Hand-over after my visit to a crop-research station.

The field team wants a coaxial hexacopter, the type its pilots are trained on. It carries a stabilised spectral camera over trial plots and, on other days, heavier instruments. They service it in a barn with hand tools.

- **Volume and price:** 40 a year. Works cost should stay near 9,000 euros each, without the instruments.
- **Payload:** 12 kg, camera mount and instruments together.
- **Mass:** under 25 kg at take-off, the limit of their flying permit. With the camera set they hope for 16 kg.
- **Size:** it travels ready to fly in a van bay 1.6 m wide, under a shelf at 700 mm.
- **Supply:** their chargers suit six-cell packs, 22.2 V. Loaded hover may draw 4.2 kW.
- **Endurance:** 10 minutes' hover with the camera set, keeping a fifth of the charge.
- **Camera movement:** straight down to the horizon ahead and 15 degrees backward. It must stay level while the craft leans 20 degrees to either side.
- **Ground:** stubble, so the lens needs 150 mm of clearance when it looks down. Expect landings at 3 g with full payload.
- **Failure:** if one motor stops, the craft must come down under control.
- **Weather:** dry days, 0 to 35 °C, dust and dew.
- **Turnround:** payload off or on in ten minutes without opening the craft.

Their camera set is fixed. The camera with its navigation unit weighs 1.8 kg and has two 1/4-20 threads 50 mm apart underneath. The recorder weighs 1.9 kg, measures 170 x 115 x 183 mm high, and has four M4 threads on top. It takes 9 to 36 V, 30 W, and feeds the camera.

We are a small metalworking and assembly shop. We cannot process composite laminates, and there are about 1,500 euros for tooling in all.

# The design

**What the rotors must hold up**

I take 25 kg as the design weight: 245 N, or 20 N for each of twelve rotors. I want about 1.7 times that in all, for gusts and climbing, so each pair must give 71 N, or 426 N in all.

The van fixes the propeller from above and the power budget fixes it from below. With six arms the rotor radius equals the spacing between neighbours. Propellers of 20 inches, with even 50 mm between tips, would span 1,624 mm across the side arms, too wide for the bay with the nose forward. At 15 inches, hover power rises roughly by 16/15, from 4.2 to about 4.5 kW. With 94 mm between tips, an 18 inch propeller would span 1,560 mm: it would fit, but leave 20 mm a side in the van and need longer arms. I choose 16 inches (406 mm) on a 500 mm radius: 1,406 mm over the tips, 94 mm between neighbours. It fits unfolded, so the arms need no hinges.

At full speed, 8,000 rpm, a rotor takes about 0.8 N m. Loaded hover needs 245/426 of the thrust, so about 6,070 rpm and 0.46 N m. A bought 465 rpm/V outrunner, rated at 0.55 N m and 0.88 N m peak, drives the propeller directly. Its constant is 0.0205 N m/A, so full speed costs about 40 A. The speed controllers are rated at 60 A.

**Arms that must not ring**

Laminate arms would be lighter, but we cannot work laminate and buying them in strains the cost aim. I use aluminium tube, sawn and drilled in a jig. Round tube resists twist well but needs a shaped clamp at each end. Rectangular tube bolts flat between two plates.

Strength is not the issue. At the outer root bolt, 71 N x 362 mm gives 26 N m and under 30 MPa. Twist settles the width. A tube 32 wide, 22 deep and 1.8 thick is about 1.8 times as stiff in twist as a 22 mm square one. I estimate that a pod then twists at 160 Hz, above the rotors' 133 Hz; the square tube could bring it near 120 Hz, inside the running range. Two blades beat at twice the speed, though: 173 Hz in hover with the camera set, near that 160. Stiffness or damping must be worked out before release. Two 4 mm motor plates close each pod with three M3 bolts, two of them 21 mm apart near the tube's side walls so that the plates cannot rock. Turned sleeves stop the bolts from crushing the tube.

At the centre, two 2.5 mm plates clamp all six arms with fitted M4 bolts. They are cut from sheet, with large openings to save weight.

**Packs, compass and current**

Packs under the belly would take the payload's room. Packs on top in the middle would push the compass and the cover upward. I strap one 14 Ah pack on a tray over each side arm, where it comes off without tools.

The heavy current stays low. A ring-shaped distribution board, 202 mm across, hangs under the lower plate. Twelve plug-in controllers stand on it, over an insulating sheet, each pulled against the lower plate by one screw. The plate and arms are their heat sink; I estimate 35 K over the air in loaded hover. Controllers in the pods would have good air, but they would add mass where the arms twist and put long supply leads between controller and capacitors.

Loaded hover takes 4,200 W / 22.2 V = 190 A, or 95 A for each pack plug, rated at 110 A. Each pack and each load has its own fuses. Six motor leads run inside each arm, with bullet connectors in the pod and a keyed plug at each controller. The satellite receiver with its compass stands on a plastic deck, 110 mm above the distribution board. A plastic dome covers the avionics. Vacuum forming needs one raised tool; an injection mould would swallow the tooling money many times over.

**A camera that hangs quietly**

The craft itself turns in yaw, so two gimbal axes are enough. A third would add another 260 g motor. I hang the camera ahead and the recorder behind: 2.1 kg x 130 mm against 1.9 kg x 157 mm, which nearly balances. Both axes pass close to the centre of the mass they turn, and slots trim it by up to 10 mm each way. A gimbal motor rated at 0.5 N m could hold 2.1 kg as much as 24 mm out of balance. Padded pins stop roll at 25 degrees each way and pitch at 90 forward and 20 back.

The mount and recorder share an 8 mm skeleton plate on four silicone isolators. Each corner has 24 N/mm from the ring below and 16 N/mm from the bush above, both squeezed by 2 mm. With 12 kg evenly spread, 160 N/mm gives 18 Hz, far under the 101 Hz of loaded hover. At 3 g a corner carries 88 N. The preload balances 16 N of that, so the plate sinks (88 - 16) / 40 = 1.8 mm. It meets the cup rims after 3 mm, at about 4 g.

**Legs in the stubble**

A 3 g landing puts about 365 N on each leg. Sprung legs would add joints and wear, so I let three 16 x 0.8 mm tubes flex. Splayed by 20 degrees, they see 365 N x sin 20° x 445 mm / 3 = 18.5 N m each, or 134 MPa where they enter the leg head. If one skid takes the whole landing it is 268 MPa, which leaves 6061 almost nothing in hand, so the tubes are 7075. Two milled cheeks and a 7075 saddle carry each leg's moment into the side arm, also 7075. Rubber rings on the skids meet the ground first.

**Making and putting together**

At 40 a year, flat parts are cut from sheet, and fitted holes and those too small for the beam are drilled. Cheeks, leg heads and gimbal blocks are milled; sleeves, hangers, cups and propeller adapters are turned. Pod covers, feet and the belly cover are sintered from nylon powder, which needs no tool. The yoke and cradle are bent from 5052, which takes the bend. Motors, controllers, gimbal drives, packs and propellers are bought.

Each arm is finished with its pod and leads, then laid on the lower plate and closed with the upper one. The trays, distribution board and legs follow, then avionics and dome. The payload then goes on from below, and propellers and packs come last. The payload comes off again by four isolator screws and two plugs.

**Verdicts**

- Payload 12 kg: to be tested. I estimate 426 N of thrust on full packs against 245 N of weight.
- Under 25 kg: not shown, to be proved on the scales. The craft's pieces come to 8.9 kg, and its leads, fuses and capacitors to about 0.4 kg. With 3.5 kg of packs and 12 kg of payload that is 24.8 kg, which leaves only 0.2 kg, less than the estimate can err. Plates, arms or legs must lose mass first. Packs of 16 Ah, at 4 kg, would make it 25.3 kg, over the permit.
- 16 kg with the camera set: missed. It comes to about 18.2 kg, the price of aluminium arms, plates and legs. Can the field team accept that?
- Van: met, 1,406 mm wide of 1,600 and 610 mm high of 700.
- 22.2 V: met, by six-cell packs, whose 18 to 25 V also suit the recorder. Hover at 4.2 kW: to be tested, with no slack in the estimate. Thinner air at 35 °C asks about 3% more than at 15 °C, or 4.3 kW, so mass must fall or the propellers grow.
- Ten minutes: to be tested. 28 Ah x 0.8 / 120 A gives 11.2 minutes; full payload gives only 7.
- Camera movement: met only as measured from a level craft: 90 forward, 20 back (15 asked) and 25 to each side (20 asked). In forward flight the nose drops and the horizon lies beyond the stop, so the pitch stop disc must give more. The camera's rear edge passes the yoke by only 3 mm, which limits trim backward or upward to about 4 mm. The slots allow 10 and must be shortened.
- Lens clearance: met, 173 mm for the 150 asked, or 163 mm with the camera trimmed fully down.
- Landing at 3 g: to be tested on the whole load path.
- One motor stopped: to be tested. With the opposite pair throttled to match, about 355 N remain.
- Weather: to be tested. Boards are coated, but motors and plates are open, so rain is excluded.
- Ten-minute payload change: to be tested. The isolator screws are set with thread locker, which cures for longer than that; they need a reusable lock.
- Barn service: to be tried. Screws and plugs free motors and controllers; a glued leg tube needs 120 °C, so a hot-air gun must go in the kit.
- 9,000 euros, and 1,500 for tooling: not costed; I need quotes. Sheet parts, printed covers and the single forming tool serve both, but the arm tube has yet to be found in stock, or it needs its own die.

Other weak spots: full rotor speed needs about 21.3 V, so top thrust falls as the packs empty. The arms' bending frequencies, estimated at 44 to 60 Hz, are passed on every run-up. The packs have no cut-off of their own, so the flight controller must watch their voltage.

design.py (build123d, millimetres) builds the pieces and their assembly, and ends with product, the parts list, where each made piece names the folder of its shop programs. Its other words: bodies: what moves as one, the first standing still; joins: how the copies of a body hold; joints: a tree, each at 0 in the pose drawn; flexible: thin and springy; stops: copies that meet at the end of a range; cables: drawn only; order: each copy with the way it comes from, and how far; show: about six seconds of the product at work; carries: the load of its use; yearly: how many are made in a year; spec: the ratings, loads, sizes and flows of such a product; drives: what moves each axis; tools: tool points with their payload; balances: it walks, flies, swims or balances. Part 1 of 4:

FILE: design.py
"""Heavy-lift coaxial hexacopter with a two-axis camera mount. The nose points to -y."""
import functools
from math import cos, radians, sin, tan

from build123d import *


# Screws
CLEAR = {2.5: 2.9, 3: 3.4, 4: 4.5}  # ISO 273 medium
PITCH = {2.5: 0.45, 3: 0.5, 4: 0.7, 6: 1}  # ISO coarse
BUTTON_HEAD = {2.5: (4.7, 1.3, 1.5), 3: (5.7, 1.65, 2), 4: (7.6, 2.2, 2.5)}  # ISO 7380: across, high, key
CAP_HEAD = {3: (5.5, 3, 2.5), 4: (7, 4, 3), 6.35: (9.5, 4, 4)}  # ISO 4762, and the 1/4-20 camera screw
SUNK_HEAD = (6.72, 1.86, 2)  # ISO 10642 M3
LOCK_NUT = {3: (5.5, 2.4, 4), 4: (7, 3.2, 5)}  # ISO 10511: flats, hexagon, high
CLINCH_NUT, CLINCH_SHANK_L = {3: (4.2, 6.3, 1.5), 4: (5.4, 7.9, 2)}, 0.9  # hole, across, high
WASHER, CLAMP_WASHER = (3.2, 7, 0.5), (4.3, 9, 0.8)  # ISO 7089 M3 and M4

# Arms
ARM_Z = 500
ROTOR_R = 500
ARM_ANGLES = (240, 300, 60, 120, 0, 180)  # two at the nose, two at the tail, two under the packs
ARM_SIDE, ARM_CORNER = 22, 2.4
ARM_W, ARM_WALL = 32, 1.8  # a pod twists on its arm at about 160 Hz, a fifth over the rotors' top speed of 133 Hz
ARM_FROM, ARM_TO = 61, 482  # ends
ROOT_BOLTS, SIDE_ROOT_BOLTS = (70, 138), (70, 120)
POD_BOLTS = (446, 470)
POD_BOLT_Y = 10.5  # the outer ones are a pair, close to the tube's side walls, so that the plates cannot rock
POD_BOLTS_AT = ((POD_BOLTS[0], 0), (POD_BOLTS[1], POD_BOLT_Y), (POD_BOLTS[1], -POD_BOLT_Y))
TRAY_BOLTS = (146, 205)
ROOT_HOLE = 4.1  # fitted to M4, so that the arms cannot slip between the plates
SLEEVE, ROOT_SLEEVE, GLUE_GAP = (6, 5, 3.2), (8, 7, ROOT_HOLE), 0.1  # outside, spigot, bore
SLEEVE_EDGE, SLEEVE_LEAD_IN, SPACER_L = 0.3, 0.5, ARM_SIDE + ARM_WALL
LAMP_FROM, LAMP_L, LAMP_W, LAMP_T, LAMP_COUNT = 300, 120, 8, 1, 8
LAMP_FEED, LAMP_HOLE = 305, 5
AERIAL_R, AERIAL_HOLE, AERIAL_D, AERIAL_L = 220, 6, 8, 34  # under the arms, in sight of the ground
AERIAL_BEAD, AERIAL_BEAD_L = 0.5, 1.5
LINER_L, LINER_WALL, LINER_LIP, RUBBER_GRIP = 4, 0.8, 1, 0.1

# Centre frame; outlines are given as one quarter
PLATE_T, PLATE_CORNER = 2.5, 6
LOWER_TOP, UPPER_Z = ARM_Z - ARM_SIDE / 2, ARM_Z + ARM_SIDE / 2
LOWER_Z, UPPER_TOP = LOWER_TOP - PLATE_T, UPPER_Z + PLATE_T
LOWER_OUTLINE = ((153, 86), (76, 142))
UPPER_OUTLINE = ((134, 86), (76, 142))
WELL_D = 112  # opening for the motor leads
WINDOW_Y, WINDOW = 97, (26, 36, 5)  # cable windows
SECTORS = (30, 150, 210, 330)
LOWER_VENT, UPPER_VENT_D = ((97, 41), (142, 41), (142, 66), (134, 73), (134, 88), (124, 95), (118, 83), (70, 83), (84, 64)), 50  # a quarter
UPPER_VENTS = (((58, 16), (122, 16), (122, 38), (46, 38)), ((48, 51), (99, 51), (99, 76), (122, 76), (122, 83), (88, 88), (80, 104)),
               ((20, 78), (27, 78), (55, 128), (20, 128)))  # a quarter; the first gives a driver its way to the inner cheek screws
AERIAL_VENT, VENT_CORNER = ((9, 47), (23, 72)), 3
PANEL_Y, PANEL_W, PANEL_TAB, PANEL_TAB_X, TAB_PLAY = 137, 104, 14, 40, 0.4
STAY = (145, 78)

# Pods; x runs outward from the rotor axis
POD_PLATE_T = 4
POD_OUTLINE = ((26, 12), (19, 23), (6, 28), (-10, 28), (-36, ARM_W / 2 + 0.5))
POD_TAIL, POD_TAIL_W = -60, 14
POD_SHAFT_HOLE, POD_VENT_D, POD_VENT_R, POD_TAIL_VENT = 16, 10, 17, -42
COVER_H, COVER_RIM, COVER_BULGE, COVER_LEDGE, COVER_PLAY, COVER_WALL = 25, 1.5, 3.2, 1.2, 0.4, 1.6
COVER_ROOM = ((0, COVER_BULGE - COVER_WALL), (8, 0.5), (9.5, -COVER_LEDGE), (COVER_H, -COVER_LEDGE))  # height, and how far it lies outside the plates
NOSE_ROOT = 27
NOSE_ROWS = ((0, 39.5, 13, 8), (15, 37.5, 12, 7.5), (22, 33.5, 10.5, 8.5))  # height, tip, half width at root and at tip

# Outrunner motor; z runs from its mounting face
MOTOR_D, MOTOR_H, MOTOR_PCD, MOTOR_THREAD = 52, 52, 30, 6
BASE_H, BASE_FOOT_D, BASE_FLOOR, BASE_WALL, BASE_WINDOW = 15, 46, 6, 1.5, (14, 9)
CAN_Z, CAN_H, CAN_WALL, CAP_RIM = 15.5, 26, 2, 4.5
SHAFT_D, SHAFT_STUB, CLIP = 6, 4, (5, 9, 0.7)
BEARING_D, BEARING_W, BEARING_RACES, BEARING_Z = 15, 5, (8.9, 9.4), (1, 35)  # 696-ZZ
STATOR_D, STATOR_BORE, STATOR_Z, STATOR_H, TEETH, TOOTH_W = 41, 18, 18.5, 20, 12, 3
COIL_R, COIL_W, COIL_END, POLES, MAGNET_W, AIR_GAP = (12, 18.5), 6, 3, 14, 8, 0.5
MOTOR_PEAK_AMPS = 44
LEAD_D, LEAD_R, LEAD_Z, LEAD_PITCH = 2.6, 19.5, 4.5, 3.7  # 16 AWG
BULLET_D, BULLET_L, BULLET_R, BULLET_PITCH, LEAD_TURN = 4.8, 20, 498, 6.4, 21

# Propellers: 16 x 5.4 inch, 6 mm bore, two holes 12 apart
ADAPTER_D, ADAPTER_H, ADAPTER_EDGE = 29, 13, 0.5
ADAPTER_PCD, ADAPTER_GRIP, ADAPTER_SINK, PILOT_DEPTH = 19, 6, 6, 5.5
ADAPTER_VENT_PCD, ADAPTER_VENT_D = 19, 6.5  # under the hub
STUD_D, STUD_L, STUD_PLAIN = 6, 13.5, 2.5
PIN_D, PIN_HOLE, PIN_L, PIN_PITCH, PIN_IN = 3, 2.98, 10, 12, 5  # each holds the washer by 1.2, and ends 1 short of the wedge washer
PROP_D, PROP_LEAD, PROP_HUB_D, PROP_HUB_H = 406, 137, 24, 3.5
BLADE_ROWS = ((9, 19, 3.2, 0), (24, 20, 3.2, 0.1), (42, 31, 3.2, 0.6), (64, 43, 3, 0.95), (95, 43, 2.6, 1), (130, 36, 2.1, 1),
              (165, 27, 1.6, 1), (192, 18, 1.1, 1), (PROP_D / 2, 8, 0.7, 1))  # radius, chord, thickness, share of the pitch angle
BLADE_ANGLES = (160, 135, 20, 160, 45, 25, 65, 155, 70, 140, 135, 50)
PROP_WASHER, LOCK_WASHER = (6.4, 18, 2.5), (6.3, 10.8, 1.8)
NUT_FLATS, NUT_H, NUT_HEXAGON, NUT_TIP, NUT_NOSE_R, NUT_EDGE = 10, 12, 5, 3.6, 12, 0.8
NUT_D = 11.6  # over the corners
NUT_THREAD, NUT_DRILL = 8.2, 9.7  # the stud ends short of the tap's lead of 2.5 pitches

# Dome
DOME_WALL, DOME_GAP, DOME_BLEND = 1.05, 0.4, 3  # what a sheet of 1.5 thins to, and the play under the trimmed rim
CROWN_PLAN, CROWN_DRAFT, CROWN_CORNER, CROWN_EDGE = ((122, 66), (50, 140)), 11, 22, 8
CROWN_H, CROWN_R = 96, 215
SHOULDER_PLAN, SHOULDER_DRAFT, SHOULDER_CORNER, SHOULDER_EDGE = ((130, 82), (78, 129)), 15, 22, 6
SHOULDER_H, SHOULDER_R = 60, 380
CLEAT_Y, CLEAT_W, CLEAT_H, CLEAT_FROM, CLEAT_SCREW_Z = 62, 12, 17, 106, 10
CLEAT_SCREW_X, CLEAT_PEG_X, CLEAT_PEG_D, CLEAT_PILOT = 111, 121, 3.6, 2.3
INSERT_D, INSERT_L = 4, 5.7

# Packs
PACK_X, PACK_W, PACK_L, PACK_H, PACK_EDGE = 182, 78, 190, 58, 7
PACK_END, PACK_END_BULGE, PACK_END_CORNER, PACK_SKIN, PAD_T = (54, 34), 4, 12, 0.6, 2
PACK_Z = UPPER_TOP + PAD_T
TRAY_FROM, TRAY_L, TRAY_WINDOW, TRAY_WINDOW_Y = 136, 176, (62, 31, 6), (27, 64)  # windows
TRAY_NOTCH = 10  # over the outer cheek screws
BALANCE_PLUG, BALANCE_AT = (20, 6, 8), (-6, -14)  # JST XH, 7 poles, parked on the pack's rear end
PACK_LEAD_D, LEAD_SPREAD = 6.5, 4  # 8 AWG; of a pair of leads
STRAP_Y, STRAP_W, STRAP_T, STRAP_TAIL, BUCKLE, BUCKLE_BAR = 56, 20, 1.5, 30, (4, 26, 16), 4

# Legs; in a leg's own frame z runs up the tubes from the skid, x outward
SKID_X, SKID_Z, SPLAY = 304, 11, 20
SKID_D, SKID_WALL, SKID_L = 13, 2, 482
RING_D, RING_L, RING_Y, END_CAP_L, END_CAP_T, END_CAP_WALL = 22, 26, (138, 207), 12, 2, 1
TUBE_D, TUBE_WALL, TUBE_PITCH, TUBE_FROM, TUBE_TO = 16, 0.8, 54, 12, 483
TUBE_Y = (-TUBE_PITCH, 0, TUBE_PITCH)
FOOT_D, FOOT_H, FOOT_WEB, FOOT_BOLT, FOOT_BAR, FOOT_PLAY = 21, 46, 4, 27, (4, 8), 0.5
EYE_D, EYE_END, EYE_Y, EYE_FLAT, PLUG_TOP = 20, 18.6, 62, 9, 40
EYE_LIFT = 1.5  # the foot stands 2.5 clear of the ground, so that the rubber rings take a landing
HEAD_T, HEAD_FROM, HEAD_TO, HEAD_SCALLOP, HEAD_WEB, HEAD_ROOT = 20, 445, 487, 22, 6, 4.5
HEAD_BORE, HEAD_BOLT, HEAD_SCREWS = TUBE_D + 2 * GLUE_GAP, 475, (453, 477)
HEAD_VENTS, HEAD_VENT_D = [(2.2, side * y) for y in (16.5, 37.5) for side in (1, -1)], 12
CHEEK_Y, CHEEK_T, CHEEK_X, CHEEK_TOE, CHEEK_KNEE = 27, 8, (103, 146), 18, 456
CHEEK_SCREWS, CHEEK_THREADS, CHEEK_RELIEF = (110, 138), (7.7, 11.2), 7  # threads: for the saddle, for the leg head
CHEEK_HOLES = ((122, 474.5, 8), (112, 465, 8))
SADDLE_X, SADDLE_W, SADDLE_T = (CHEEK_X[0], LOWER_OUTLINE[0][0]), 66, 5
SADDLE_Z = LOWER_Z - SADDLE_T

# Distribution board, speed controllers and plugs
BOARD_POST_H, BOARD_T = 10, 2
FILM_T, FILM_PLAY, FILM_PIN_HOLE = 0.5, 0.6, 3.5  # the insulating sheet between the board and all metal above it
FILM_TOP = LOWER_Z - BOARD_POST_H
BOARD_TOP = FILM_TOP - FILM_T
BOARD_FACE = BOARD_TOP - BOARD_T
BOARD_D, BOARD_BORE, BOARD_EAR, BOARD_EAR_W, BOARD_HOLE = 202, 92, 166, 116, 3.2
EAR_POSTS_AT = ((-52, 130), (52, 130))
CAPACITOR_H = 10.5  # the tallest parts under the board
BELLY_ROOM, BELLY_FLOOR, BELLY_WALL = CAPACITOR_H + 1, 0.8, 1  # the cover under the board
BELLY_POST_R, BELLY_POST_Y, BELLY_WELL, BELLY_SEAT = 93, 122, 7, 1.5  # its screws lie in wells
BELLY_DRAIN_D, BELLY_DRAIN_R, BELLY_DRAIN_AT, BELLY_BAY, BELLY_NOTCH = 2, 54, (12, 140), (14, 20), (4, 5)
ESC_FROM, ESC_L, ESC_W, ESC_H, ESC_TURN, ESC_SCREW_R = 58, 42, 24, BOARD_POST_H, 15, 76
ESC_SOCKET, ESC_SOCKET_R = (12, 20, 4), 92
ESC_PINS = ((94, -7, 2.6), (94, 7, 2.6), (88, 0, 1))  # radius, across, hole: plus, minus, signal
MR60, MR60_PITCH = (14, 20, 9), 6  # motor plug
QS8_X, QS8_SOCKET, QS8_PLUG = 32, (22, 32, 14), 24  # the pack plugs stand free behind the frame, 32 apart
QS8_PIN_Y, QS8_PITCH, QS8_HOLE, PLUG_GRIP = 152, 16, 5, 0.04
XT30_Y, XT30 = 156, (15, 26, 5)  # recorder plug
XT30_PINS = ((-5, 0, 1.9), (0, 0, 1.9), (4, 0, 0.9), (6.5, 0, 0.9))  # x, y, hole: minus, plus, fix, time pulse
PIN_SETBACK = 3  # from a socket's back to its pins
LAMP_PLUG_R, GIMBAL_PLUG_AT, FEED_PLUGS_AT = 58, (49, 104), ((-6, -93), (6, -93))
PH2, XA3, IDC16 = (6, 10, 5), (10, 14, 7), (8.9, 28, 14)  # mated plugs
XA = {2: (7.5, 6.4, 10), 4: (12.5, 6.4, 10)}  # upright and latching, by poles
LEAD_SIDE, THIN_LEAD_Z = 5.8, 6.5  # where the leads lie in an arm

# Avionics
PILOT, PILOT_PAD, PILOT_PADS = (50, 82, 16), (12, 12, 4), (36, 62)
DECK_POSTS, DECK, DECK_WAY, GNSS_D, GNSS_H = (64, 45), (76, 58, 6), 40, 54, 15
DECK_POST_H = 70  # the compass stands above the packs and 110 from the distribution board
SUPPLY_X, SUPPLY, SUPPLY_T, SUPPLY_POSTS = 68, (48, 96, 3), 1.6, (40, 88)
SUPPLY_PLUG_X, SUPPLY_PLUG_Y = 8, 42  # two inlets in front, two outlets behind
RADIO, RADIO_AT, RECEIVER, RECEIVER_AT = (28, 50, 11), (-62, 32), (26, 44, 13), (-62, -30)
SWITCH, SWITCH_AT, SWITCH_SCREWS = (12, 32, 17), (22, -130), (-129, -120)

# Payload carrier
CARRIER_TOP, CARRIER_T = 456, 8
CARRIER_Z = CARRIER_TOP - CARRIER_T
CARRIER_OUTLINE = ((66, -146), (96, -96), (96, 96), (70, 172))
CARRIER_RIM, CARRIER_EYE, CARRIER_BOSS, CARRIER_CORNER = 7, 34, 16, 4
CARRIER_SPOKES = (((14, 36), (96, -96), 14), ((14, 56), (82, 106), 28))  # from, to, width
HANGER, HANGER_FLATS, HANGER_D, HANGER_NECK, HANGER_EDGE = (105, 95), 17, 20, 8, 0.8
HANGER_STEM, HANGER_HEXAGON = 12, 7
HANGER_THREADS = ((3, 9.5), (4, 10))  # size and length, at the top and in the neck
# Four rings of 24 N/mm carry against four bushes of 16 N/mm: 27 Hz under the payload as drawn, 18 Hz under 12 kg. With 12 kg the carrier sinks 0.3,
# and 1.8 in a landing at 3 g: the bushes still press, and the rings are squeezed by a third. At 4 g it meets the rims of the cups.
BUSH_D, BUSH_RING_D, BUSH_WAIST, BUSH_FLANGE, BUSH_SQUEEZE = 20, 24, 14, 10, 2
CUP_WALL, CUP_FLOOR, CUP_EDGE, CUP_TRAVEL = 1.5, 2, 0.5, 3
CUP_DEPTH = BUSH_FLANGE - CUP_TRAVEL
BUSH_H = CARRIER_T + 2 * BUSH_FLANGE
HANGER_L = LOWER_Z - CARRIER_Z + BUSH_FLANGE
RECORDER, RECORDER_Y, RECORDER_GAP, RECORDER_PANEL_T = (170, 115, 183), 100, 5, 3
RECORDER_SCREWS = tuple((side * x, y) for x, y in ((76, 108), (62, 162)) for side in (1, -1))
RECORDER_TOP = CARRIER_Z - RECORDER_GAP
RECORDER_INLET_Y = 198
RECORDER_SOCKET, RECORDER_HEADS = (-44, -86), ((-64, -76), (-62, -121), (-11, -154))  # on its front, from the top
CAMERA_PLUG_RING, CAMERA_PLUG_NOSE = (10, 4.5), (8, 6.5)  # across, long; the nose is the M8 x 1 thread of IEC 61076-2-104
CAMERA_PLUG_D, CAMERA_PLUG_CORE, CAMERA_PLUG_PINS, CAMERA_PLUG_TAIL = 11, 6.5, 5.5, (6, 10)  # body, insert, its reach into the nose, and bend relief
CAMERA_PLUG_TURN, CAMERA_PLUG_ARM = 12.5, 24  # from the socket to the angled plug's bend, and on to the lead; the straight one is as long as both
CAMERA_SOCKET_DEPTH = 8

# Camera mount; both axes pass through the centre of the mass that they turn. From carrier to cradle it gives about 1 under the camera's weight.
GIMBAL_Z, PITCH_Y = 308, -130
ROLL_RANGE, PITCH_RANGE = (-25, 25), (-20, 90)
TRIM = 10  # each way, in x at the yoke, in z at the pitch disc's tongue and in y at the cradle's floor, all with the camera on
POST_Y, POST_PITCH, POST_D, POST_WALL, POST_BORE, POST_IN = 48, 18.5, 16, 2, 16.2, 22
BLOCK_W, BLOCK_T, BLOCK_UP, BLOCK_CORNER, BLOCK_SINK = 40, 20, 40, 4, (6, 5.5)
BLOCK_KNEE, BLOCK_DOWN, BLOCK_TOE, BLOCK_VENT_Z, BLOCK_VENT_D = 17, 42, 12, -22, 12
POST_HEAD, POST_HEAD_H, POST_HEAD_SCREWS = (50, 42, 6), 26, (38, 30)
DRIVE_D, DRIVE_L, DRIVE_BASE, DRIVE_BORE, DRIVE_PCD, DRIVE_THREAD, DRIVE_RIB = 54, 42, 24, 10, 30, 7, 4
STOP_R, STOP_D, STOP_L, STOP_NECK, STOP_THREAD, STOP_EDGE = 35, 10, 47, (6, 7), 11.5, 0.5
DISC_D, DISC_T, LUG_W = 42, 4, 8
SHEET_T, SHEET_R = 5, 6.5
YOKE_T, YOKE_R, YOKE_W, YOKE_END, YOKE_CUT, YOKE_WAY = 10, 15, 36, 40, 48, 18
DRIVE_SQUARE = DRIVE_PCD * cos(radians(45))
YOKE_TAIL, SLOT_W, SLOT_SINK = 27, 3.6, (7, 3)
CABLE_CLIP, CLIP_FROM_BEND, CLIP_X, GIMBAL_LEAD_D = (10, 18, 1.2), 30, -36, 3
FLANGE_D, FLANGE_T = 56, 2
YOKE_X = -100
ROLL_FACE = POST_Y - BLOCK_T / 2 - DRIVE_L
YOKE_Y = ROLL_FACE - DISC_T
CRADLE_X = YOKE_X + FLANGE_T + DRIVE_L + DISC_T
CRADLE_Y, CRADLE_END, CRADLE_NOTCH = (-150, -70), 76, 58
CRADLE_TOP, TONGUE_L, CLAMP_DOWN, CLAMP_PITCH = 32, 62, 42, 22  # under the pitch axis, where a key passes below the motor from outside
CAP_D, CAP_H, CAP_BORE, CAP_DEPTH, CAP_WAY = 38, 12, 22, 9, (8, 7)
CAP_LOBES, CAP_FLUTE_R, CAP_FLUTE_DEPTH, CAP_POCKET_R, CAP_POCKET = 6, 6, 1.5, 8.5, (5, 1.5)
C_MOUNT = (25.4, 4)  # 1"-32 UN
CONTROLLER, CONTROLLER_SCREW_X = (38, 12, 40), 13
SENSOR, SENSOR_AT, SENSOR_PITCH = (24, 16, 7), (-94, 264), 17  # the gimbal's attitude sensor, on the cradle's side

# Camera; its sizes run from the lens mount
CAMERA_X, LENS_Y, CAMERA_Z, CAMERA_FOOT = 22.5, -143.5, 251, 7
CRADLE_Z = CAMERA_Z - CAMERA_FOOT - SHEET_T
CAMERA_SCREWS, CAMERA_SLOT, CAMERA_THREAD = ((-25, 49), (25, 49)), 6.6, 9  # 1/4-20 UNC
CAMERA_HEAD = ((-43, 43), (21, 95), (75, 129))
NAV, NAV_FACE, NAV_Z, NAV_FLANGE, NAV_SCREWS = (76, 37, 132), -27, 80, 4, (83, 76)
NAV_SOCKETS, NAV_SOCKET = (2, 18), (6, 7)
NAV_SEAM, NAV_RIB, NAV_RIB_PITCH, NAV_BOSS, NAV_BOSS_X = (20, 0.6), (2, 4, 12), 14, (7, 2), (-32, 0, 32)  # lid's seam, side ribs, screw bosses underneath
NAV_PLATE, NAV_PLATE_X, PLATE_SCREW_Y, PLATE_SCREW_PITCH, PLATE_THREAD = (16, 100, 5), (-47, 59), -21, 86, 7
CAMERA_HEADS = ((53, 40), (40, 92), (14, 109), (14, 8))  # screw heads on the spectrometer's side
LENS_LOCK, LENS_LOCK_AT = (5, 4), (-75, 4)  # across, long; angle from the nose, depth
LENS_ROWS = ((27, 0), (27, 14), (24, 17), (24, 28), (23, 28), (23, 29), (24, 29), (24, 40), (22, 41), (25, 66), (27, 67), (27, 78))  # radius, depth

UP = (Align.CENTER, Align.CENTER, Align.MIN)
DOWN = (Align.CENTER, Align.CENTER, Align.MAX)
OUT = (Align.MIN, Align.CENTER, Align.MIN)


def both_sides(points):
    """An outline from its half at +y, mirrored about the x axis."""
    return [*points, *((x, -y) for x, y in reversed(points))]


def four_sides(points):
    """An outline from its quarter, mirrored about both axes."""
    return both_sides([*points, *((-x, y) for x, y in reversed(points))])


def corners(x, y):
    return [(x, y), (-x, y), (-x, -y), (x, -y)]


def polar(radius, angle, across=0):
    a = radians(angle)
    return radius * cos(a) - across * sin(a), radius * sin(a) + across * cos(a)


def level(points, z, turn=Pos()):
    return [Pos(x, y, z) * turn for x, y in points]


def on_leg(out, along):
    """x and z of a point of the leg at +x."""
    x, z = polar(out, SPLAY, along)
    return SKID_X + x, SKID_Z + z


def drill_depth(d, thread):
    return thread + 3 * PITCH[d]


def turned(profile):
    """The solid that a half section of (radius, z) sweeps about z."""
    with BuildPart() as part:
        with BuildSketch(Plane.XZ):
            Polygon(*profile, align=None)
        revolve(axis=Axis.Z)
    return part.part


def ring(bore, d, h, z=0):
    return turned([(bore / 2, z), (d / 2, z), (d / 2, z + h), (bore / 2, z + h)])


def tapped(d, thread, depth=None, point=118):
    """What a blind tapped hole takes away, from z = 0 down."""
    core, depth = (d - PITCH[d]) / 2, depth or drill_depth(d, thread)
    return turned([(0, 0), (0, -depth - core / tan(radians(point / 2))), (core, -depth), (core, -thread), (d / 2, -thread), (d / 2, 0)])


def block(size, edge, align=UP):
    """A plain housing with rounded upright edges."""
    with BuildPart() as part:
        Box(*size, align=align)
        fillet(part.edges().filter_by(Axis.Z), edge)
    return part.part


def between(x, y, z):
    """A box given by its limits on each axis."""
    return Solid.make_box(x[1] - x[0], y[1] - y[0], z[1] - z[0], Plane((x[0], y[0], z[0])))


# ---- Standard parts

@functools.cache
def make_button_screw(d, length):
    across, high, key = BUTTON_HEAD[d]
    with BuildPart() as screw:
        add(turned([(0, -length), (0.38 * d, -length), (d / 2, 0.12 * d - length), (d / 2, 0), (across / 2, 0),
                    (across / 2, 0.15 * high), (0.42 * across, 0.6 * high), (0.24 * across, high), (0, high)]))
        with BuildSketch(Plane.XY.offset(high)):
            RegularPolygon(key / 2, 6, major_radius=False)
        extrude(amount=-0.6 * high, mode=Mode.SUBTRACT)
    return screw.part


@functools.cache
def make_cap_screw(d, length):
    across, high, key = CAP_HEAD[d]
    with BuildPart() as screw:
        add(turned([(0, -length), (0.38 * d, -length), (d / 2, 0.12 * d - length), (d / 2, 0), (across / 2, 0),
                    (across / 2, 0.9 * high), (0.45 * across, high), (0, high)]))
        with BuildSketch(Plane.XY.offset(high)):
            RegularPolygon(key / 2, 6, major_radius=False)
        extrude(amount=-0.55 * high, mode=Mode.SUBTRACT)
    return screw.part


def make_sunk_screw(length, d=3):
    across, high, key = SUNK_HEAD
    with BuildPart() as screw:
        add(turned([(0, -length), (0.38 * d, -length), (d / 2, 0.12 * d - length), (d / 2, -high), (across / 2, 0), (0, 0)]))
        with BuildSketch():
            RegularPolygon(key / 2, 6, major_radius=False)
        extrude(amount=-0.6 * high, mode=Mode.SUBTRACT)
    return screw.part


def make_tapping_screw(d=2.9, length=9.5, across=5.5, high=2.4):
    return turned([(0, -length), (0.1 * d, -length), (d / 2, 0.8 * d - length), (d / 2, 0), (across / 2, 0),
                   (across / 2, 0.55 * high), (0.33 * across, high), (0, high)])


@functools.cache
def make_lock_nut(d):
    flats, hexagon, high = LOCK_NUT[d]
    with BuildPart() as nut:
        with BuildSketch():
            RegularPolygon(flats / 2, 6, major_radius=False)
        extrude(amount=hexagon)
        Cylinder(0.46 * flats, high, align=UP)
        Hole(d / 2)
    return nut.part


@functools.cache
def make_clinch_nut(d):
    shank, across, high = CLINCH_NUT[d]
    return turned([(d / 2, -CLINCH_SHANK_L), (shank / 2, -CLINCH_SHANK_L), (shank / 2, 0), (across / 2, 0), (across / 2, high), (d / 2, high)])


def make_post(length, flats=5.5):
    with BuildPart() as post:
        with BuildSketch():
            RegularPolygon(flats / 2, 6, major_radius=False)
        extrude(amount=length)
        Hole(3 / 2)
    return post.part


def make_drive_pin():
    with BuildPart() as pin:
        Cylinder(PIN_D / 2, PIN_L, align=UP)
        chamfer(pin.edges().filter_by(GeomType.CIRCLE), 0.3)
    return pin.part



def sleeve_seats(root, bolts):
    """An arm's sleeves, with their sizes: for the root bolts, and for those of tray and pod."""
    return ([(r, 0) for r in root], ROOT_SLEEVE), ([*((r, 0) for r in bolts), *POD_BOLTS_AT], SLEEVE)


def arm_tube(root, bolts=(), ways=()):
    with BuildPart() as arm:
        with BuildSketch(Plane.YZ.offset(ARM_FROM)):
            RectangleRounded(ARM_W, ARM_SIDE, ARM_CORNER)
            RectangleRounded(ARM_W - 2 * ARM_WALL, ARM_SIDE - 2 * ARM_WALL, ARM_CORNER - ARM_WALL, mode=Mode.SUBTRACT)
        extrude(amount=ARM_TO - ARM_FROM)
        for places, (d, spigot, _) in sleeve_seats(root, bolts):
            with Locations(*level(places, ARM_SIDE / 2)):
                CounterBoreHole((spigot + GLUE_GAP) / 2, (d + GLUE_GAP) / 2, ARM_WALL)
        for r, d in ways:
            with Locations((r, 0)):
                Cylinder(d / 2, ARM_SIDE, align=DOWN, mode=Mode.SUBTRACT)
    return arm.part


def make_arm():
    return arm_tube(ROOT_BOLTS, ways=((LAMP_FEED, LAMP_HOLE), (AERIAL_R, AERIAL_HOLE)))


def make_side_arm():
    return arm_tube(SIDE_ROOT_BOLTS, TRAY_BOLTS)


def crush_sleeve(d, spigot, bore, length=ARM_SIDE):
    """Its top is z = 0; it drops in until its shoulder stands on the wall below."""
    step, edge = ARM_WALL - length, SLEEVE_EDGE
    return turned([(bore / 2, -length), (spigot / 2 - edge, -length), (spigot / 2, edge - length), (spigot / 2, step), (d / 2, step), (d / 2, -edge), (d / 2 - edge, 0),
                   (bore / 2 + SLEEVE_LEAD_IN, 0), (bore / 2, -SLEEVE_LEAD_IN)])


def make_sleeve():
    return crush_sleeve(*SLEEVE)


def make_root_sleeve():
    return crush_sleeve(*ROOT_SLEEVE)


def make_spacer():
    return crush_sleeve(*SLEEVE, SPACER_L)


def grommet(wide, long, corner, deep, lip):
    """It lines an opening from z = 0 down."""
    with BuildPart() as part:
        add(block((wide + RUBBER_GRIP, long + RUBBER_GRIP, deep), corner, DOWN))
        add(block((wide + 2 * lip, long + 2 * lip, LINER_LIP), corner + lip))
        add(block((wide - 2 * LINER_WALL, long - 2 * LINER_WALL, 3 * deep), corner, Align.CENTER), mode=Mode.SUBTRACT)
    return part.part


def make_arm_grommet():
    return grommet(ARM_SIDE - 2 * ARM_WALL, ARM_W - 2 * ARM_WALL, ARM_CORNER - ARM_WALL, LINER_L, ARM_WALL / 2)


def make_window_grommet():
    return grommet(*WINDOW, PLATE_T, 1.5)


def make_lamp_strip():
    with BuildPart() as strip:
        Box(LAMP_L, LAMP_W, LAMP_T, align=DOWN)
        with Locations((0, 0, -LAMP_T)), GridLocations(LAMP_L / LAMP_COUNT, 0, LAMP_COUNT, 1):
            Box(5, 5, 1.5, align=DOWN)  # 5050 lamps
    return strip.part


def make_aerial():
    """Its rubber foot enters the arm's wall at z = 0, and a bead catches behind the wall."""
    foot, r, tip = (AERIAL_HOLE + RUBBER_GRIP) / 2, AERIAL_D / 2, -ARM_WALL - AERIAL_BEAD_L
    return turned([(0, tip), (foot - 0.5, tip), (foot + AERIAL_BEAD, -ARM_WALL), (foot, -ARM_WALL), (foot, 0), (r + 1, 0), (r + 1, 3), (r, 5),
                   (r - 1, AERIAL_L - 1), (r - 2, AERIAL_L), (0, AERIAL_L)])


def centre_plate(outline):
    """What both centre plates share: outer arm bolts, panel slots and cable windows."""
    with BuildSketch() as plan:
        Polygon(*four_sides(outline), align=None)
        fillet(plan.vertices(), PLATE_CORNER)
        with Locations(*OUTER_BOLTS_AT):
            Circle(ROOT_HOLE / 2, mode=Mode.SUBTRACT)
        with Locations(*corners(PANEL_TAB_X, PANEL_Y)):
            Rectangle(PANEL_TAB + TAB_PLAY, PLATE_T + TAB_PLAY, mode=Mode.SUBTRACT)
        with Locations((0, WINDOW_Y), (0, -WINDOW_Y)):
            RectangleRounded(*WINDOW, mode=Mode.SUBTRACT)
    return plan.sketch


def lower_plate_seats():
    """The drilled holes, with their sizes: arm bolts, clinch nuts and the spacers' spigots."""
    return ((OUTER_BOLTS_AT, ROOT_HOLE), (INNER_BOLTS_AT, CLINCH_NUT[4][0]), (ESC_SCREWS_AT, CLINCH_NUT[3][0]), (SPACERS_AT, SLEEVE[1] + GLUE_GAP))


def lower_vents():
    with BuildSketch() as vents:
        Polygon(*LOWER_VENT, align=None)
        mirror(about=Plane.YZ)
        mirror(about=Plane.XZ)
        fillet(vents.vertices(), VENT_CORNER)
    return vents.sketch


def make_lower_plate():
    """With the arms, it is the heat sink of the speed controllers."""
    with BuildPart() as plate:
        with BuildSketch():
            add(centre_plate(LOWER_OUTLINE))
            Circle(WELL_D / 2, mode=Mode.SUBTRACT)
            add(lower_vents(), mode=Mode.SUBTRACT)
            for places, d in lower_plate_seats():
                with Locations(*places):
                    Circle(d / 2, mode=Mode.SUBTRACT)
            with Locations(*BOARD_POSTS_AT, (TRAY_BOLTS[0], 0), (-TRAY_BOLTS[0], 0)):
                Circle(CLEAR[3] / 2, mode=Mode.SUBTRACT)
            with Locations(*[p for x in CHEEK_SCREWS for p in corners(x, CHEEK_Y)]):
                Circle(CLEAR[4] / 2, mode=Mode.SUBTRACT)
            with Locations(*[(SWITCH_AT[0], y) for y in SWITCH_SCREWS]):
                Circle(CLEAR[2.5] / 2, mode=Mode.SUBTRACT)
        extrude(amount=PLATE_T)
    return plate.part


def upper_vents():
    with BuildSketch() as vents:
        for points in UPPER_VENTS:
            Polygon(*points, align=None)
        Polygon(*AERIAL_VENT, *((-x, y) for x, y in reversed(AERIAL_VENT)), align=None)
        mirror(about=Plane.YZ)
        mirror(about=Plane.XZ)
        fillet(vents.vertices(), VENT_CORNER)
        Circle(UPPER_VENT_D / 2)
    return vents.sketch


def make_upper_plate():
    with BuildPart() as plate:
        with BuildSketch():
            add(centre_plate(UPPER_OUTLINE))
            add(upper_vents(), mode=Mode.SUBTRACT)
            with Locations(*INNER_BOLTS_AT):
                Circle(ROOT_HOLE / 2, mode=Mode.SUBTRACT)
            with Locations(*DECK_POSTS_AT, *SUPPLY_POSTS_AT, *corners(CLEAT_SCREW_X, CLEAT_Y), *corners(*HANGER)):
                Circle(CLEAR[3] / 2, mode=Mode.SUBTRACT)
            with Locations(*corners(CLEAT_PEG_X, CLEAT_Y)):
                Circle((CLEAT_PEG_D + TAB_PLAY) / 2, mode=Mode.SUBTRACT)
        extrude(amount=PLATE_T)
    return plate.part


def make_end_panel():
    with BuildPart() as panel:
        with BuildSketch():
            with Locations((0, -TAB_PLAY / 2)):
                Rectangle(PANEL_W, ARM_SIDE - TAB_PLAY)
            with Locations((PANEL_TAB_X, 0), (-PANEL_TAB_X, 0)):
                Rectangle(PANEL_TAB, ARM_SIDE + 2 * (PLATE_T - TAB_PLAY))
        extrude(amount=PLATE_T)
    return panel.part


# ---- Pods

def make_motor_plate():
    with BuildPart() as plate:
        with BuildSketch() as plan:
            Polygon(*both_sides([*POD_OUTLINE, (POD_TAIL, POD_TAIL_W / 2)]), align=None)
            fillet(plan.vertices(), 3)
            Circle(POD_SHAFT_HOLE / 2, mode=Mode.SUBTRACT)
            with PolarLocations(MOTOR_PCD / 2, 4, 45):
                Circle(CLEAR[4] / 2, mode=Mode.SUBTRACT)
            with PolarLocations(POD_VENT_R, 3, -90, 270):
                Circle(POD_VENT_D / 2, mode=Mode.SUBTRACT)
            with Locations((POD_TAIL_VENT, 0)):
                Circle(POD_VENT_D / 2, mode=Mode.SUBTRACT)
            with Locations(*[(r - ROTOR_R, y) for r, y in POD_BOLTS_AT]):
                Circle(CLEAR[3] / 2, mode=Mode.SUBTRACT)
        extrude(amount=POD_PLATE_T)
    return plate.part


def pod_outline(grow, z):
    with BuildSketch(Plane.XY.offset(z)) as plan:
        Polygon(*both_sides(POD_OUTLINE), align=None)
        offset(amount=grow, kind=Kind.INTERSECTION)
    return plan.sketch


def nose(wall):
    """The hood over the motor leads; with a wall, the room in it, which is open above and below, so that the leads pass as the pod is closed."""
    rows = [(z, tip - wall, root - wall, half - wall) for z, tip, root, half in NOSE_ROWS]
    rows = [(-z, *rest) for z, *rest in reversed(rows[1:])] + rows
    return Solid.make_loft([Wire.make_polygon([(x, y, z) for x, y in both_sides([(tip, half), (NOSE_ROOT - 4 * wall, root)])]) for z, tip, root, half in rows], ruled=True)


def make_pod_cover():
    with BuildPart() as cover:
        loft([pod_outline(COVER_RIM, -COVER_H / 2), pod_outline(COVER_BULGE, 0), pod_outline(COVER_RIM, COVER_H / 2)], ruled=True)
        add(nose(0))
        loft([pod_outline(grow, z) for z, grow in sorted({(side * z, grow) for z, grow in COVER_ROOM for side in (1, -1)})], ruled=True, mode=Mode.SUBTRACT)
        for side in (1, -1):  # rebates for the motor plates
            extrude(pod_outline(COVER_PLAY, side * ARM_SIDE / 2), amount=POD_PLATE_T, dir=(0, 0, side), mode=Mode.SUBTRACT)
        add(nose(COVER_WALL), mode=Mode.SUBTRACT)
        with Locations((POD_TAIL / 2, 0)):
            Box(-POD_TAIL, 2 * (POD_OUTLINE[-1][1] + COVER_PLAY + 0.1), 2 * COVER_H, mode=Mode.SUBTRACT)  # way for the arm
    return cover.part


def make_motor_base():
    r, seat, tube, top = MOTOR_D / 2, BEARING_D / 2, STATOR_BORE / 2, BEARING_Z[1] + BEARING_W
    with BuildPart() as base:
        add(turned([(seat, 0), (BASE_FOOT_D / 2, 0), (BASE_FOOT_D / 2, BASE_FLOOR - 2), (r, BASE_FLOOR - 1), (r, BASE_H), (r - BASE_WALL, BASE_H),
                    (r - BASE_WALL, BASE_FLOOR), (tube + BASE_WALL, BASE_FLOOR), (tube + BASE_WALL, STATOR_Z), (tube, STATOR_Z), (tube, top), (seat, top),
                    (seat, BEARING_Z[1]), (seat - 1, BEARING_Z[1]), (seat - 1, BEARING_Z[0] + BEARING_W), (seat, BEARING_Z[0] + BEARING_W)]))
        with PolarLocations(COIL_R[0], 4):
            Box(r, *BASE_WINDOW, align=OUT, mode=Mode.SUBTRACT)
        with PolarLocations(MOTOR_PCD / 2, 4, 45):
            Hole(4 / 2)
    return base.part


def make_motor_stator():
    with BuildPart() as stator:
        with BuildSketch(Plane.XY.offset(STATOR_Z)):
            Circle(STATOR_D / 2)
            Circle(COIL_R[1] + 0.5, mode=Mode.SUBTRACT)
            with PolarLocations(STATOR_D / 2, TEETH, 180 / TEETH):
                Rectangle(6, 2, mode=Mode.SUBTRACT)  # slot openings
            Circle(COIL_R[0] - 0.5)
            with PolarLocations(sum(COIL_R) / 2, TEETH):
                Rectangle(COIL_R[1] - COIL_R[0] + 2, TOOTH_W)
            Circle(STATOR_BORE / 2, mode=Mode.SUBTRACT)
        extrude(amount=STATOR_H)
    return stator.part


def make_motor_windings():
    low = STATOR_Z - COIL_END
    with BuildPart() as windings:
        with Locations((0, 0, STATOR_Z + STATOR_H / 2)), PolarLocations(sum(COIL_R) / 2, TEETH):
            Box(COIL_R[1] - COIL_R[0], COIL_W, STATOR_H + 2 * COIL_END)
            Box(COIL_R[1] - COIL_R[0], TOOTH_W, STATOR_H, mode=Mode.SUBTRACT)
        add(ring(2 * COIL_R[0] + 1, 2 * COIL_R[1] - 2, 2, low - 1.5))  # the coils' links
        add(between((LEAD_R - 5, LEAD_R), (-6, 6), (LEAD_Z - 2, low - 1)))  # lead-out
    return windings.part


def make_bearing_outer():
    # Balls, cage and shields are left out
    return ring(BEARING_RACES[1], BEARING_D, BEARING_W)


def make_bearing_inner():
    return ring(SHAFT_D, BEARING_RACES[0], BEARING_W)


def make_motor_shaft():
    r, groove, clip = SHAFT_D / 2, CLIP[0] / 2, BEARING_Z[0] - CLIP[2]
    top = MOTOR_H + SHAFT_STUB
    return turned([(0, -1), (r, -1), (r, clip), (groove, clip), (groove, BEARING_Z[0]), (r, BEARING_Z[0]), (r, MOTOR_H),
                   (r - 0.01, MOTOR_H), (r - 0.01, top - 0.5), (r - 0.5, top), (0, top)])


def make_motor_circlip():
    return ring(*CLIP, BEARING_Z[0] - CLIP[2])


def make_motor_can():
    return ring(MOTOR_D - 2 * CAN_WALL, MOTOR_D, CAN_H, CAN_Z)


def make_motor_magnets():
    outer = MOTOR_D / 2 - CAN_WALL
    with BuildPart() as magnets:
        with BuildSketch(Plane.XY.offset(STATOR_Z)):
            with PolarLocations(STATOR_D / 2 + AIR_GAP, POLES):
                Rectangle(4, MAGNET_W, align=(Align.MIN, Align.CENTER))
            Circle(outer, mode=Mode.INTERSECT)
        extrude(amount=STATOR_H)
        add(ring(2 * outer - 3, 2 * outer, 1.5, STATOR_Z - 1.5))  # spacing ring
    return magnets.part


def make_motor_cap():
    r, spigot, z, hub = MOTOR_D / 2, MOTOR_D / 2 - CAN_WALL, CAN_Z + CAN_H, BEARING_Z[1] + BEARING_W
    with BuildPart() as cap:
        add(turned([(SHAFT_D / 2, hub), (BEARING_RACES[0] / 2, hub), (BEARING_RACES[0] / 2, hub + 3), (ADAPTER_D / 2 - 2, hub + 3), (ADAPTER_D / 2 - 1, MOTOR_H - 3),
                    (spigot - 1.5, z + CAP_RIM - 1), (spigot - 1.5, STATOR_Z + STATOR_H), (spigot, STATOR_Z + STATOR_H), (spigot, z), (r, z), (r, z + CAP_RIM),
                    (ADAPTER_D / 2, MOTOR_H), (SHAFT_D / 2, MOTOR_H)]))
        with PolarLocations((ADAPTER_D / 2 + spigot) / 2 - 0.5, 6):
            Hole(3)  # cooling holes
        with Locations((0, 0, MOTOR_H)), PolarLocations(ADAPTER_PCD / 2, 2, 90):
            Hole(3 / 2, 8)
    return cap.part


def make_propeller_adapter():
    r, stud, top = ADAPTER_D / 2, STUD_D / 2, ADAPTER_H + STUD_L
    with BuildPart() as adapter:
        add(turned([(0, PILOT_DEPTH), (SHAFT_D / 2, PILOT_DEPTH), (SHAFT_D / 2, 0.4), (SHAFT_D / 2 + 0.4, 0), (r - ADAPTER_EDGE, 0), (r, ADAPTER_EDGE),
                    (r, ADAPTER_H - ADAPTER_EDGE), (r - ADAPTER_EDGE, ADAPTER_H), (stud, ADAPTER_H), (stud, top - 0.7), (stud - 0.7, top), (0, top)]))
        with Locations((0, 0, ADAPTER_H)):
            with PolarLocations(ADAPTER_PCD / 2, 2, 90):
                CounterBoreHole(CLEAR[3] / 2, ADAPTER_SINK / 2, ADAPTER_H - ADAPTER_GRIP)
            with PolarLocations(PIN_PITCH / 2, 2):
                Hole(PIN_HOLE / 2, PIN_IN + 0.5)
            with PolarLocations(ADAPTER_VENT_PCD / 2, 4, 45):
                Hole(ADAPTER_VENT_D / 2)
    return adapter.part


def blade_section(radius, chord, thick, share, hand):
    """A cambered section whose leading edge is the high one."""
    lean = Vector(0, hand * radians(360) * radius, share * PROP_LEAD).normalized()
    normal = Vector(0, -hand * lean.Z, abs(lean.Y))
    rows = ((-0.55, 0.06), (-0.25, 0.36), (0.1, 0.5), (0.36, 0.34))  # along the chord, half thickness

    def point(along, half):
        return Vector(radius, 0, 0) + lean * along * chord + normal * (half * thick + 0.05 * share * chord * (0.2 - (1.6 * along) ** 2))
    points = [*(point(a, h) for a, h in rows), point(0.45, 0), *(point(a, -h) for a, h in reversed(rows))]
    return Wire([Edge.make_spline(points, parameters=list(range(len(points)))), Edge.make_line(points[-1], points[0])])


def make_propeller(hand):
    """hand: 1 turns counter-clockwise seen from above, -1 clockwise."""
    blade = Solid.make_loft([blade_section(*row, hand) for row in BLADE_ROWS])
    with BuildPart() as propeller:
        Cylinder(PROP_HUB_D / 2, PROP_HUB_H)
        with PolarLocations(0, 2):
            add(blade)
        Hole(STUD_D / 2 + 0.05)
        with PolarLocations(PIN_PITCH / 2, 2):
            Hole(PIN_D / 2 + 0.05)
    return propeller.part


def make_propeller_washer():
    """The drive pins keep it from turning, so that the wedge washer locks the nut to the rotor."""
    with BuildPart() as washer:
        add(ring(*PROP_WASHER))
        with PolarLocations(PIN_PITCH / 2, 2):
            Hole(PIN_D / 2 + 0.05)
    return washer.part


def make_propeller_nut():
    r = NUT_D / 2
    with BuildPart() as nut:
        with BuildSketch(Plane.XZ):
            with BuildLine():
                Polyline((NUT_TIP / 2, NUT_H), (0, NUT_H), (0, 0), (r - NUT_EDGE, 0), (r, NUT_EDGE), (r, NUT_HEXAGON))
                RadiusArc((NUT_TIP / 2, NUT_H), (r, NUT_HEXAGON), NUT_NOSE_R)
            make_face()
        revolve(axis=Axis.Z)
        with BuildSketch():
            RegularPolygon(NUT_FLATS / 2, 6, major_radius=False)
        extrude(amount=NUT_H, mode=Mode.INTERSECT)
        with Locations(Rot(180, 0, 0)):
            add(tapped(STUD_D, NUT_THREAD, NUT_DRILL, point=140), mode=Mode.SUBTRACT)
    return nut.part


# ---- Dome

def dome_step(plan, draft, corner, edge, high, radius, wall, below):
    """A drafted body under a spherical top, from z = -below; with a wall, the room inside it."""
    def outline(z):
        inset = wall / cos(radians(draft)) + z * tan(radians(draft))
        with BuildSketch(Plane.XY.offset(z)) as level:
            Polygon(*four_sides(plan), align=None)
            offset(amount=-inset, kind=Kind.INTERSECTION)
        return level.sketch
    with BuildPart() as body:
        loft([outline(-below), outline(high + 1)], ruled=True)
        fillet([e for e in body.edges() if abs(e.tangent_at().Z) > 0.5], corner - wall)
        with Locations((0, 0, high - radius)):
            Sphere(radius - wall, rotation=(90, 0, 0), mode=Mode.INTERSECT)
        fillet(body.faces().filter_by(GeomType.SPHERE).edges(), edge - wall)
    return body.part


@functools.cache
def dome_body(wall, below):
    crown = dome_step(CROWN_PLAN, CROWN_DRAFT, CROWN_CORNER, CROWN_EDGE, CROWN_H, CROWN_R, wall, below)
    shoulder = dome_step(SHOULDER_PLAN, SHOULDER_DRAFT, SHOULDER_CORNER, SHOULDER_EDGE, SHOULDER_H, SHOULDER_R, wall, below)
    with BuildPart() as body:
        add(crown)
        add(shoulder)
        fillet(new_edges(crown, shoulder, combined=body.part).filter_by(lambda e: e.center().Z > 1 - below), DOME_BLEND + wall)
    return body.part


def dome_screw_seats():
    """The places of the dome's screws on its outside, z pointing out."""
    x = SHOULDER_PLAN[0][0] - CLEAT_SCREW_Z * tan(radians(SHOULDER_DRAFT))
    return [Rot(0, 0, a) * Pos(x, y, CLEAT_SCREW_Z) * Rot(0, 90 - SHOULDER_DRAFT, 0) for a in (0, 180) for y in (CLEAT_Y, -CLEAT_Y)]


def make_dome():
    outside, inside = dome_body(0, -DOME_GAP), dome_body(DOME_WALL, 1)
    with BuildPart() as dome:
        add(outside)
        add(inside, mode=Mode.SUBTRACT)
        with Locations(*dome_screw_seats()):
            Hole(CLEAR[3] / 2, 2 * DOME_WALL)
    return dome.part


def make_dome_cleat():
    toe = SHOULDER_PLAN[0][0] - DOME_WALL / cos(radians(SHOULDER_DRAFT))
    with BuildPart() as cleat:
        with BuildSketch(Plane.XZ):
            Polygon((CLEAT_FROM, 0), (toe, 0), (toe - CLEAT_H * tan(radians(SHOULDER_DRAFT)), CLEAT_H), (CLEAT_FROM + 6, CLEAT_H), (CLEAT_FROM, CLEAT_H - 6), align=None)
        extrude(amount=CLEAT_W / 2, both=True)
        with Locations((CLEAT_PEG_X, 0)):
            Cylinder(CLEAT_PEG_D / 2, PLATE_T, align=DOWN)
        chamfer(cleat.edges().group_by(Axis.Z)[0], 0.4)
        with Locations((CLEAT_SCREW_X, 0)):
            Hole(CLEAT_PILOT / 2, 9)
        with Locations(Pos(0, -CLEAT_Y) * dome_screw_seats()[0]):
            Hole(INSERT_D / 2, DOME_WALL + INSERT_L + 2)
    return cleat.part


# ---- Packs

def tray_holes():
    return [*((r, 0) for r in TRAY_BOLTS), (STAY[0], STAY[1]), (STAY[0], -STAY[1])]


def tray_windows():
    with BuildSketch() as windows:
        with Locations(*[(PACK_X, side * y) for y in TRAY_WINDOW_Y for side in (1, -1)]):
            RectangleRounded(*TRAY_WINDOW)
    return windows.sketch


def make_pack_tray():
    outer = PACK_X + PACK_W / 2
    with BuildPart() as tray:
        with BuildSketch():
            with Locations(((TRAY_FROM + outer) / 2, 0)):
                RectangleRounded(outer - TRAY_FROM, TRAY_L, PLATE_CORNER)
            with Locations(*[(PACK_X - PACK_W / 2 - PLATE_T / 2, y) for y in (STRAP_Y, -STRAP_Y)]):
                SlotOverall(STRAP_W + 2 * PLATE_T, PLATE_T, rotation=90, mode=Mode.SUBTRACT)
            with Locations(*[(CHEEK_SCREWS[1], y) for y in (CHEEK_Y, -CHEEK_Y)]):
                Circle(TRAY_NOTCH / 2, mode=Mode.SUBTRACT)
            add(tray_windows(), mode=Mode.SUBTRACT)
        extrude(amount=PLATE_T)
        with Locations(*[(x, y, PLATE_T) for x, y in tray_holes()]):
            CounterSinkHole(CLEAR[3] / 2, SUNK_HEAD[0] / 2, counter_sink_angle=90)
    return tray.part

def make_grip_pad():
    with BuildPart() as pad:
        with BuildSketch():
            with Locations((PACK_X, 0)):
                RectangleRounded(PACK_W - PAD_T, TRAY_L - PAD_T, PLATE_CORNER)
            add(tray_windows(), mode=Mode.SUBTRACT)
        extrude(amount=PAD_T)
    return pad.part


def pack_body(inset):
    with BuildPart() as body:
        Box(PACK_W - 2 * inset, PACK_L - 2 * inset, PACK_H - 2 * inset)
        fillet(body.edges(), PACK_EDGE - inset)
    return body.part


def make_pack_cells():
    return pack_body(PACK_SKIN)


def make_pack_sleeve():
    with BuildPart() as sleeve:
        add(pack_body(0))
        add(pack_body(PACK_SKIN), mode=Mode.SUBTRACT)
        with BuildSketch(Plane.XZ) as end:
            with BuildLine():
                points = corners(PACK_END[0] / 2, PACK_END[1] / 2)
                for start, stop in zip(points, points[1:] + points[:1]):
                    SagittaArc(stop, start, PACK_END_BULGE)
            make_face()
            fillet(end.vertices(), PACK_END_CORNER)
        extrude(amount=PACK_L, both=True, mode=Mode.SUBTRACT)  # the shrink sleeve is open at its ends
    return sleeve.part


def make_pack_strap():
    high = PLATE_T + PAD_T + PACK_H
    with BuildSketch() as inside:
        Rectangle(PACK_W, high, align=(Align.CENTER, Align.MIN))
        fillet(inside.vertices().group_by(Axis.Y)[-1], PACK_EDGE)
    with BuildPart() as strap:
        with BuildSketch(Plane.XZ):
            add(inside.sketch)
            offset(amount=STRAP_T)
            add(inside.sketch, mode=Mode.SUBTRACT)
        extrude(amount=STRAP_W / 2, both=True)
        with Locations(Location((PACK_W / 2 + STRAP_T, 0, high / 4), (0, 90, 0))):
            add(block(BUCKLE[::-1], 3))
            Box(BUCKLE[2] - 2 * BUCKLE_BAR, STRAP_W - BUCKLE_BAR, BUCKLE[0], align=UP, mode=Mode.SUBTRACT)
            Box(STRAP_TAIL + BUCKLE[2] / 2, STRAP_W, STRAP_T, align=(Align.MAX, Align.CENTER, Align.MIN))  # the end, turned back through the buckle
    return strap.part


# ---- Legs

def across(z, y=0):
    """On a leg's centre plane, with z pointing outward."""
    return Location((0, y, z), (0, 90, 0))


def make_leg_tube():
    with BuildPart() as tube:
        add(ring(TUBE_D - 2 * TUBE_WALL, TUBE_D, TUBE_TO - TUBE_FROM, TUBE_FROM))
        with Locations(across(FOOT_BOLT), across(HEAD_BOLT)):
            Hole(CLEAR[3] / 2)
    return tube.part


def head_lobes():
    """The leg head's lower section: three sockets on a web."""
    with BuildSketch() as lobes:
        with Locations(*[(0, y) for y in TUBE_Y]):
            Circle(HEAD_T / 2)
        with Locations(((HEAD_WEB - HEAD_T) / 2, 0)):
            Rectangle(HEAD_WEB, 2 * TUBE_PITCH)
        fillet([v for v in lobes.vertices() if abs(v.X - HEAD_WEB + HEAD_T / 2) < 0.01], HEAD_ROOT)
    return lobes.sketch


def make_leg_head():
    with BuildPart() as head:
        with BuildSketch(Plane.XY.offset(HEAD_FROM + HEAD_SCALLOP)):
            SlotCenterToCenter(2 * TUBE_PITCH, HEAD_T, rotation=90)
        extrude(amount=HEAD_TO - HEAD_FROM - HEAD_SCALLOP)
        with BuildSketch(Plane.XY.offset(HEAD_FROM)):
            add(head_lobes())
        extrude(amount=HEAD_SCALLOP)
        with Locations(*[Location((0, y, HEAD_FROM), (180, 0, 0)) for y in TUBE_Y]):
            CounterSinkHole(HEAD_BORE / 2, HEAD_BORE / 2 + 0.4, TUBE_TO - HEAD_FROM, 90)
        with Locations(*level(HEAD_VENTS, HEAD_TO)):
            Hole(HEAD_VENT_D / 2, HEAD_TO - HEAD_FROM)
        with Locations(*[across(HEAD_BOLT, y) for y in TUBE_Y]):
            Hole(CLEAR[3] / 2)
        with Locations(*[across(z, y) for z in HEAD_SCREWS for y in (CHEEK_Y, -CHEEK_Y)]):
            Hole(CLEAR[4] / 2)
    return head.part


def cheek_outline():
    """In the craft's x and z: it carries the leg head on its slope and under its shoulder."""
    back, notch = -HEAD_T / 2, on_leg(-HEAD_T / 2, HEAD_TO)
    shoulder = notch[1] + (CHEEK_X[1] - notch[0]) * tan(radians(SPLAY))
    with BuildSketch() as plan:
        Polygon((CHEEK_X[0], SADDLE_Z), (CHEEK_X[0], CHEEK_KNEE), on_leg(back - CHEEK_TOE, HEAD_FROM), on_leg(back, HEAD_FROM),
                notch, (CHEEK_X[1], shoulder), (CHEEK_X[1], SADDLE_Z), align=None)
        fillet(plan.vertices().sort_by(Axis.Y)[:3], 3)
    return plan.sketch


def cheek_threads():
    """The cheek's tapped holes, z pointing out of each, with their lengths."""
    return [*((Location((x, SADDLE_Z, CHEEK_T / 2), (-90, 0, 0)), CHEEK_THREADS[0]) for x in CHEEK_SCREWS),
            *((Pos(*on_leg(-HEAD_T / 2, z), CHEEK_T / 2) * Rot(0, 0, SPLAY) * Rot(0, 90, 0), CHEEK_THREADS[1]) for z in HEAD_SCREWS)]


def saddle_holes():
    return [(SIDE_ROOT_BOLTS[1], 0, CLEAR[4]), (TRAY_BOLTS[0], 0, CLEAR[3]), *((x, y, CLEAR[4]) for x in CHEEK_SCREWS for y in (CHEEK_Y, -CHEEK_Y))]


def make_leg_saddle():
    """It takes a leg's moment from both cheeks to the side arm."""
    with BuildPart() as saddle:
        with BuildSketch(), Locations((sum(SADDLE_X) / 2, 0)):
            RectangleRounded(SADDLE_X[1] - SADDLE_X[0], SADDLE_W, 3)
        extrude(amount=SADDLE_T)
        for x, y, d in saddle_holes():
            with Locations((x, y)):
                Hole(d / 2)
    return saddle.part


def make_leg_cheek():
    with BuildPart() as cheek:
        with BuildSketch():
            add(cheek_outline())
            for x, z, d in (*CHEEK_HOLES, (*on_leg(-HEAD_T / 2, HEAD_TO), CHEEK_RELIEF)):
                with Locations((x, z)):
                    Circle(d / 2, mode=Mode.SUBTRACT)
        extrude(amount=CHEEK_T)
        for place, length in cheek_threads():
            with Locations(place):
                add(tapped(4, length), mode=Mode.SUBTRACT)
    return cheek.part


def bulge(d, bore, length, end):
    """A barrel along y."""
    with BuildPart() as barrel:
        with BuildSketch():
            with BuildLine():
                Polyline((end / 2, -length / 2), (bore / 2, -length / 2), (bore / 2, length / 2), (end / 2, length / 2))
                ThreePointArc((end / 2, length / 2), (d / 2, 0), (end / 2, -length / 2))
            make_face()
        revolve(axis=Axis.Y)
    return barrel.part


def make_foot():
    with BuildPart() as foot:
        with Locations(*[(0, y) for y in TUBE_Y]):
            Cylinder(FOOT_D / 2 - 0.5, FOOT_H, align=UP)
        add(between((-FOOT_D / 2, FOOT_WEB - FOOT_D / 2), (-TUBE_PITCH - 4, TUBE_PITCH + 4), (TUBE_FROM / 2, FOOT_H)))
        with Locations((-FOOT_D / 2, 0, FOOT_BOLT)):
            Box(FOOT_BAR[0], 2 * TUBE_PITCH + FOOT_BAR[1], FOOT_BAR[1], align=(Align.MAX, Align.CENTER, Align.CENTER))  # bar under the nuts
        add(between((0, FOOT_D), (-SKID_L, SKID_L), (TUBE_FROM, FOOT_H)), mode=Mode.SUBTRACT)  # the tubes' beds are open outward
        with Locations(*[(0, y, TUBE_FROM) for y in TUBE_Y]):
            Cylinder((TUBE_D + FOOT_PLAY) / 2, FOOT_H, align=UP, mode=Mode.SUBTRACT)
            plug = (TUBE_D - FOOT_PLAY) / 2 - TUBE_WALL
            add(turned([(0, 0), (plug, 0), (plug, PLUG_TOP - TUBE_FROM - 1), (plug - 1, PLUG_TOP - TUBE_FROM), (0, PLUG_TOP - TUBE_FROM)]))
        with Locations(*[(0, y, EYE_LIFT) for y in (-EYE_Y, 0, EYE_Y)]):
            add(bulge(EYE_D, SKID_D - 2 * EYE_LIFT, RING_L, EYE_END))
        Cylinder((SKID_D + FOOT_PLAY) / 2, SKID_L, rotation=(90, 0, 0), mode=Mode.SUBTRACT)
        with Locations(*[across(FOOT_BOLT, y) for y in TUBE_Y], across(0)):
            Hole(CLEAR[3] / 2)
        with Locations(Location((EYE_FLAT, 0, 0), (0, 90, 0)), Location((-EYE_FLAT, 0, 0), (0, -90, 0))):
            Cylinder(3.6, FOOT_WEB, align=UP, mode=Mode.SUBTRACT)  # spot faces
    return foot.part


def make_skid():
    with BuildPart() as skid:
        with BuildSketch(Plane.XZ):
            Circle(SKID_D / 2)
            Circle(SKID_D / 2 - SKID_WALL, mode=Mode.SUBTRACT)
        extrude(amount=SKID_L / 2, both=True)
        with Locations(across(0)):
            Hole(CLEAR[3] / 2)
    return skid.part


def make_skid_ring():
    return bulge(RING_D, SKID_D - 0.4, RING_L, RING_D - 5)


def make_skid_cap():
    """A hollow plug, which enters the skid at z = 0."""
    r, stem = SKID_D / 2, SKID_D / 2 - SKID_WALL + RUBBER_GRIP
    bore = stem - END_CAP_WALL
    return turned([(0, -END_CAP_L), (stem - 0.5, -END_CAP_L), (stem, 1 - END_CAP_L), (stem, 0), (r, 0), (r, END_CAP_T - 0.5), (r - 0.5, END_CAP_T),
                   (bore + 1, END_CAP_T), (bore, 0), (bore, END_CAP_WALL - END_CAP_L), (0, END_CAP_WALL - END_CAP_L)])
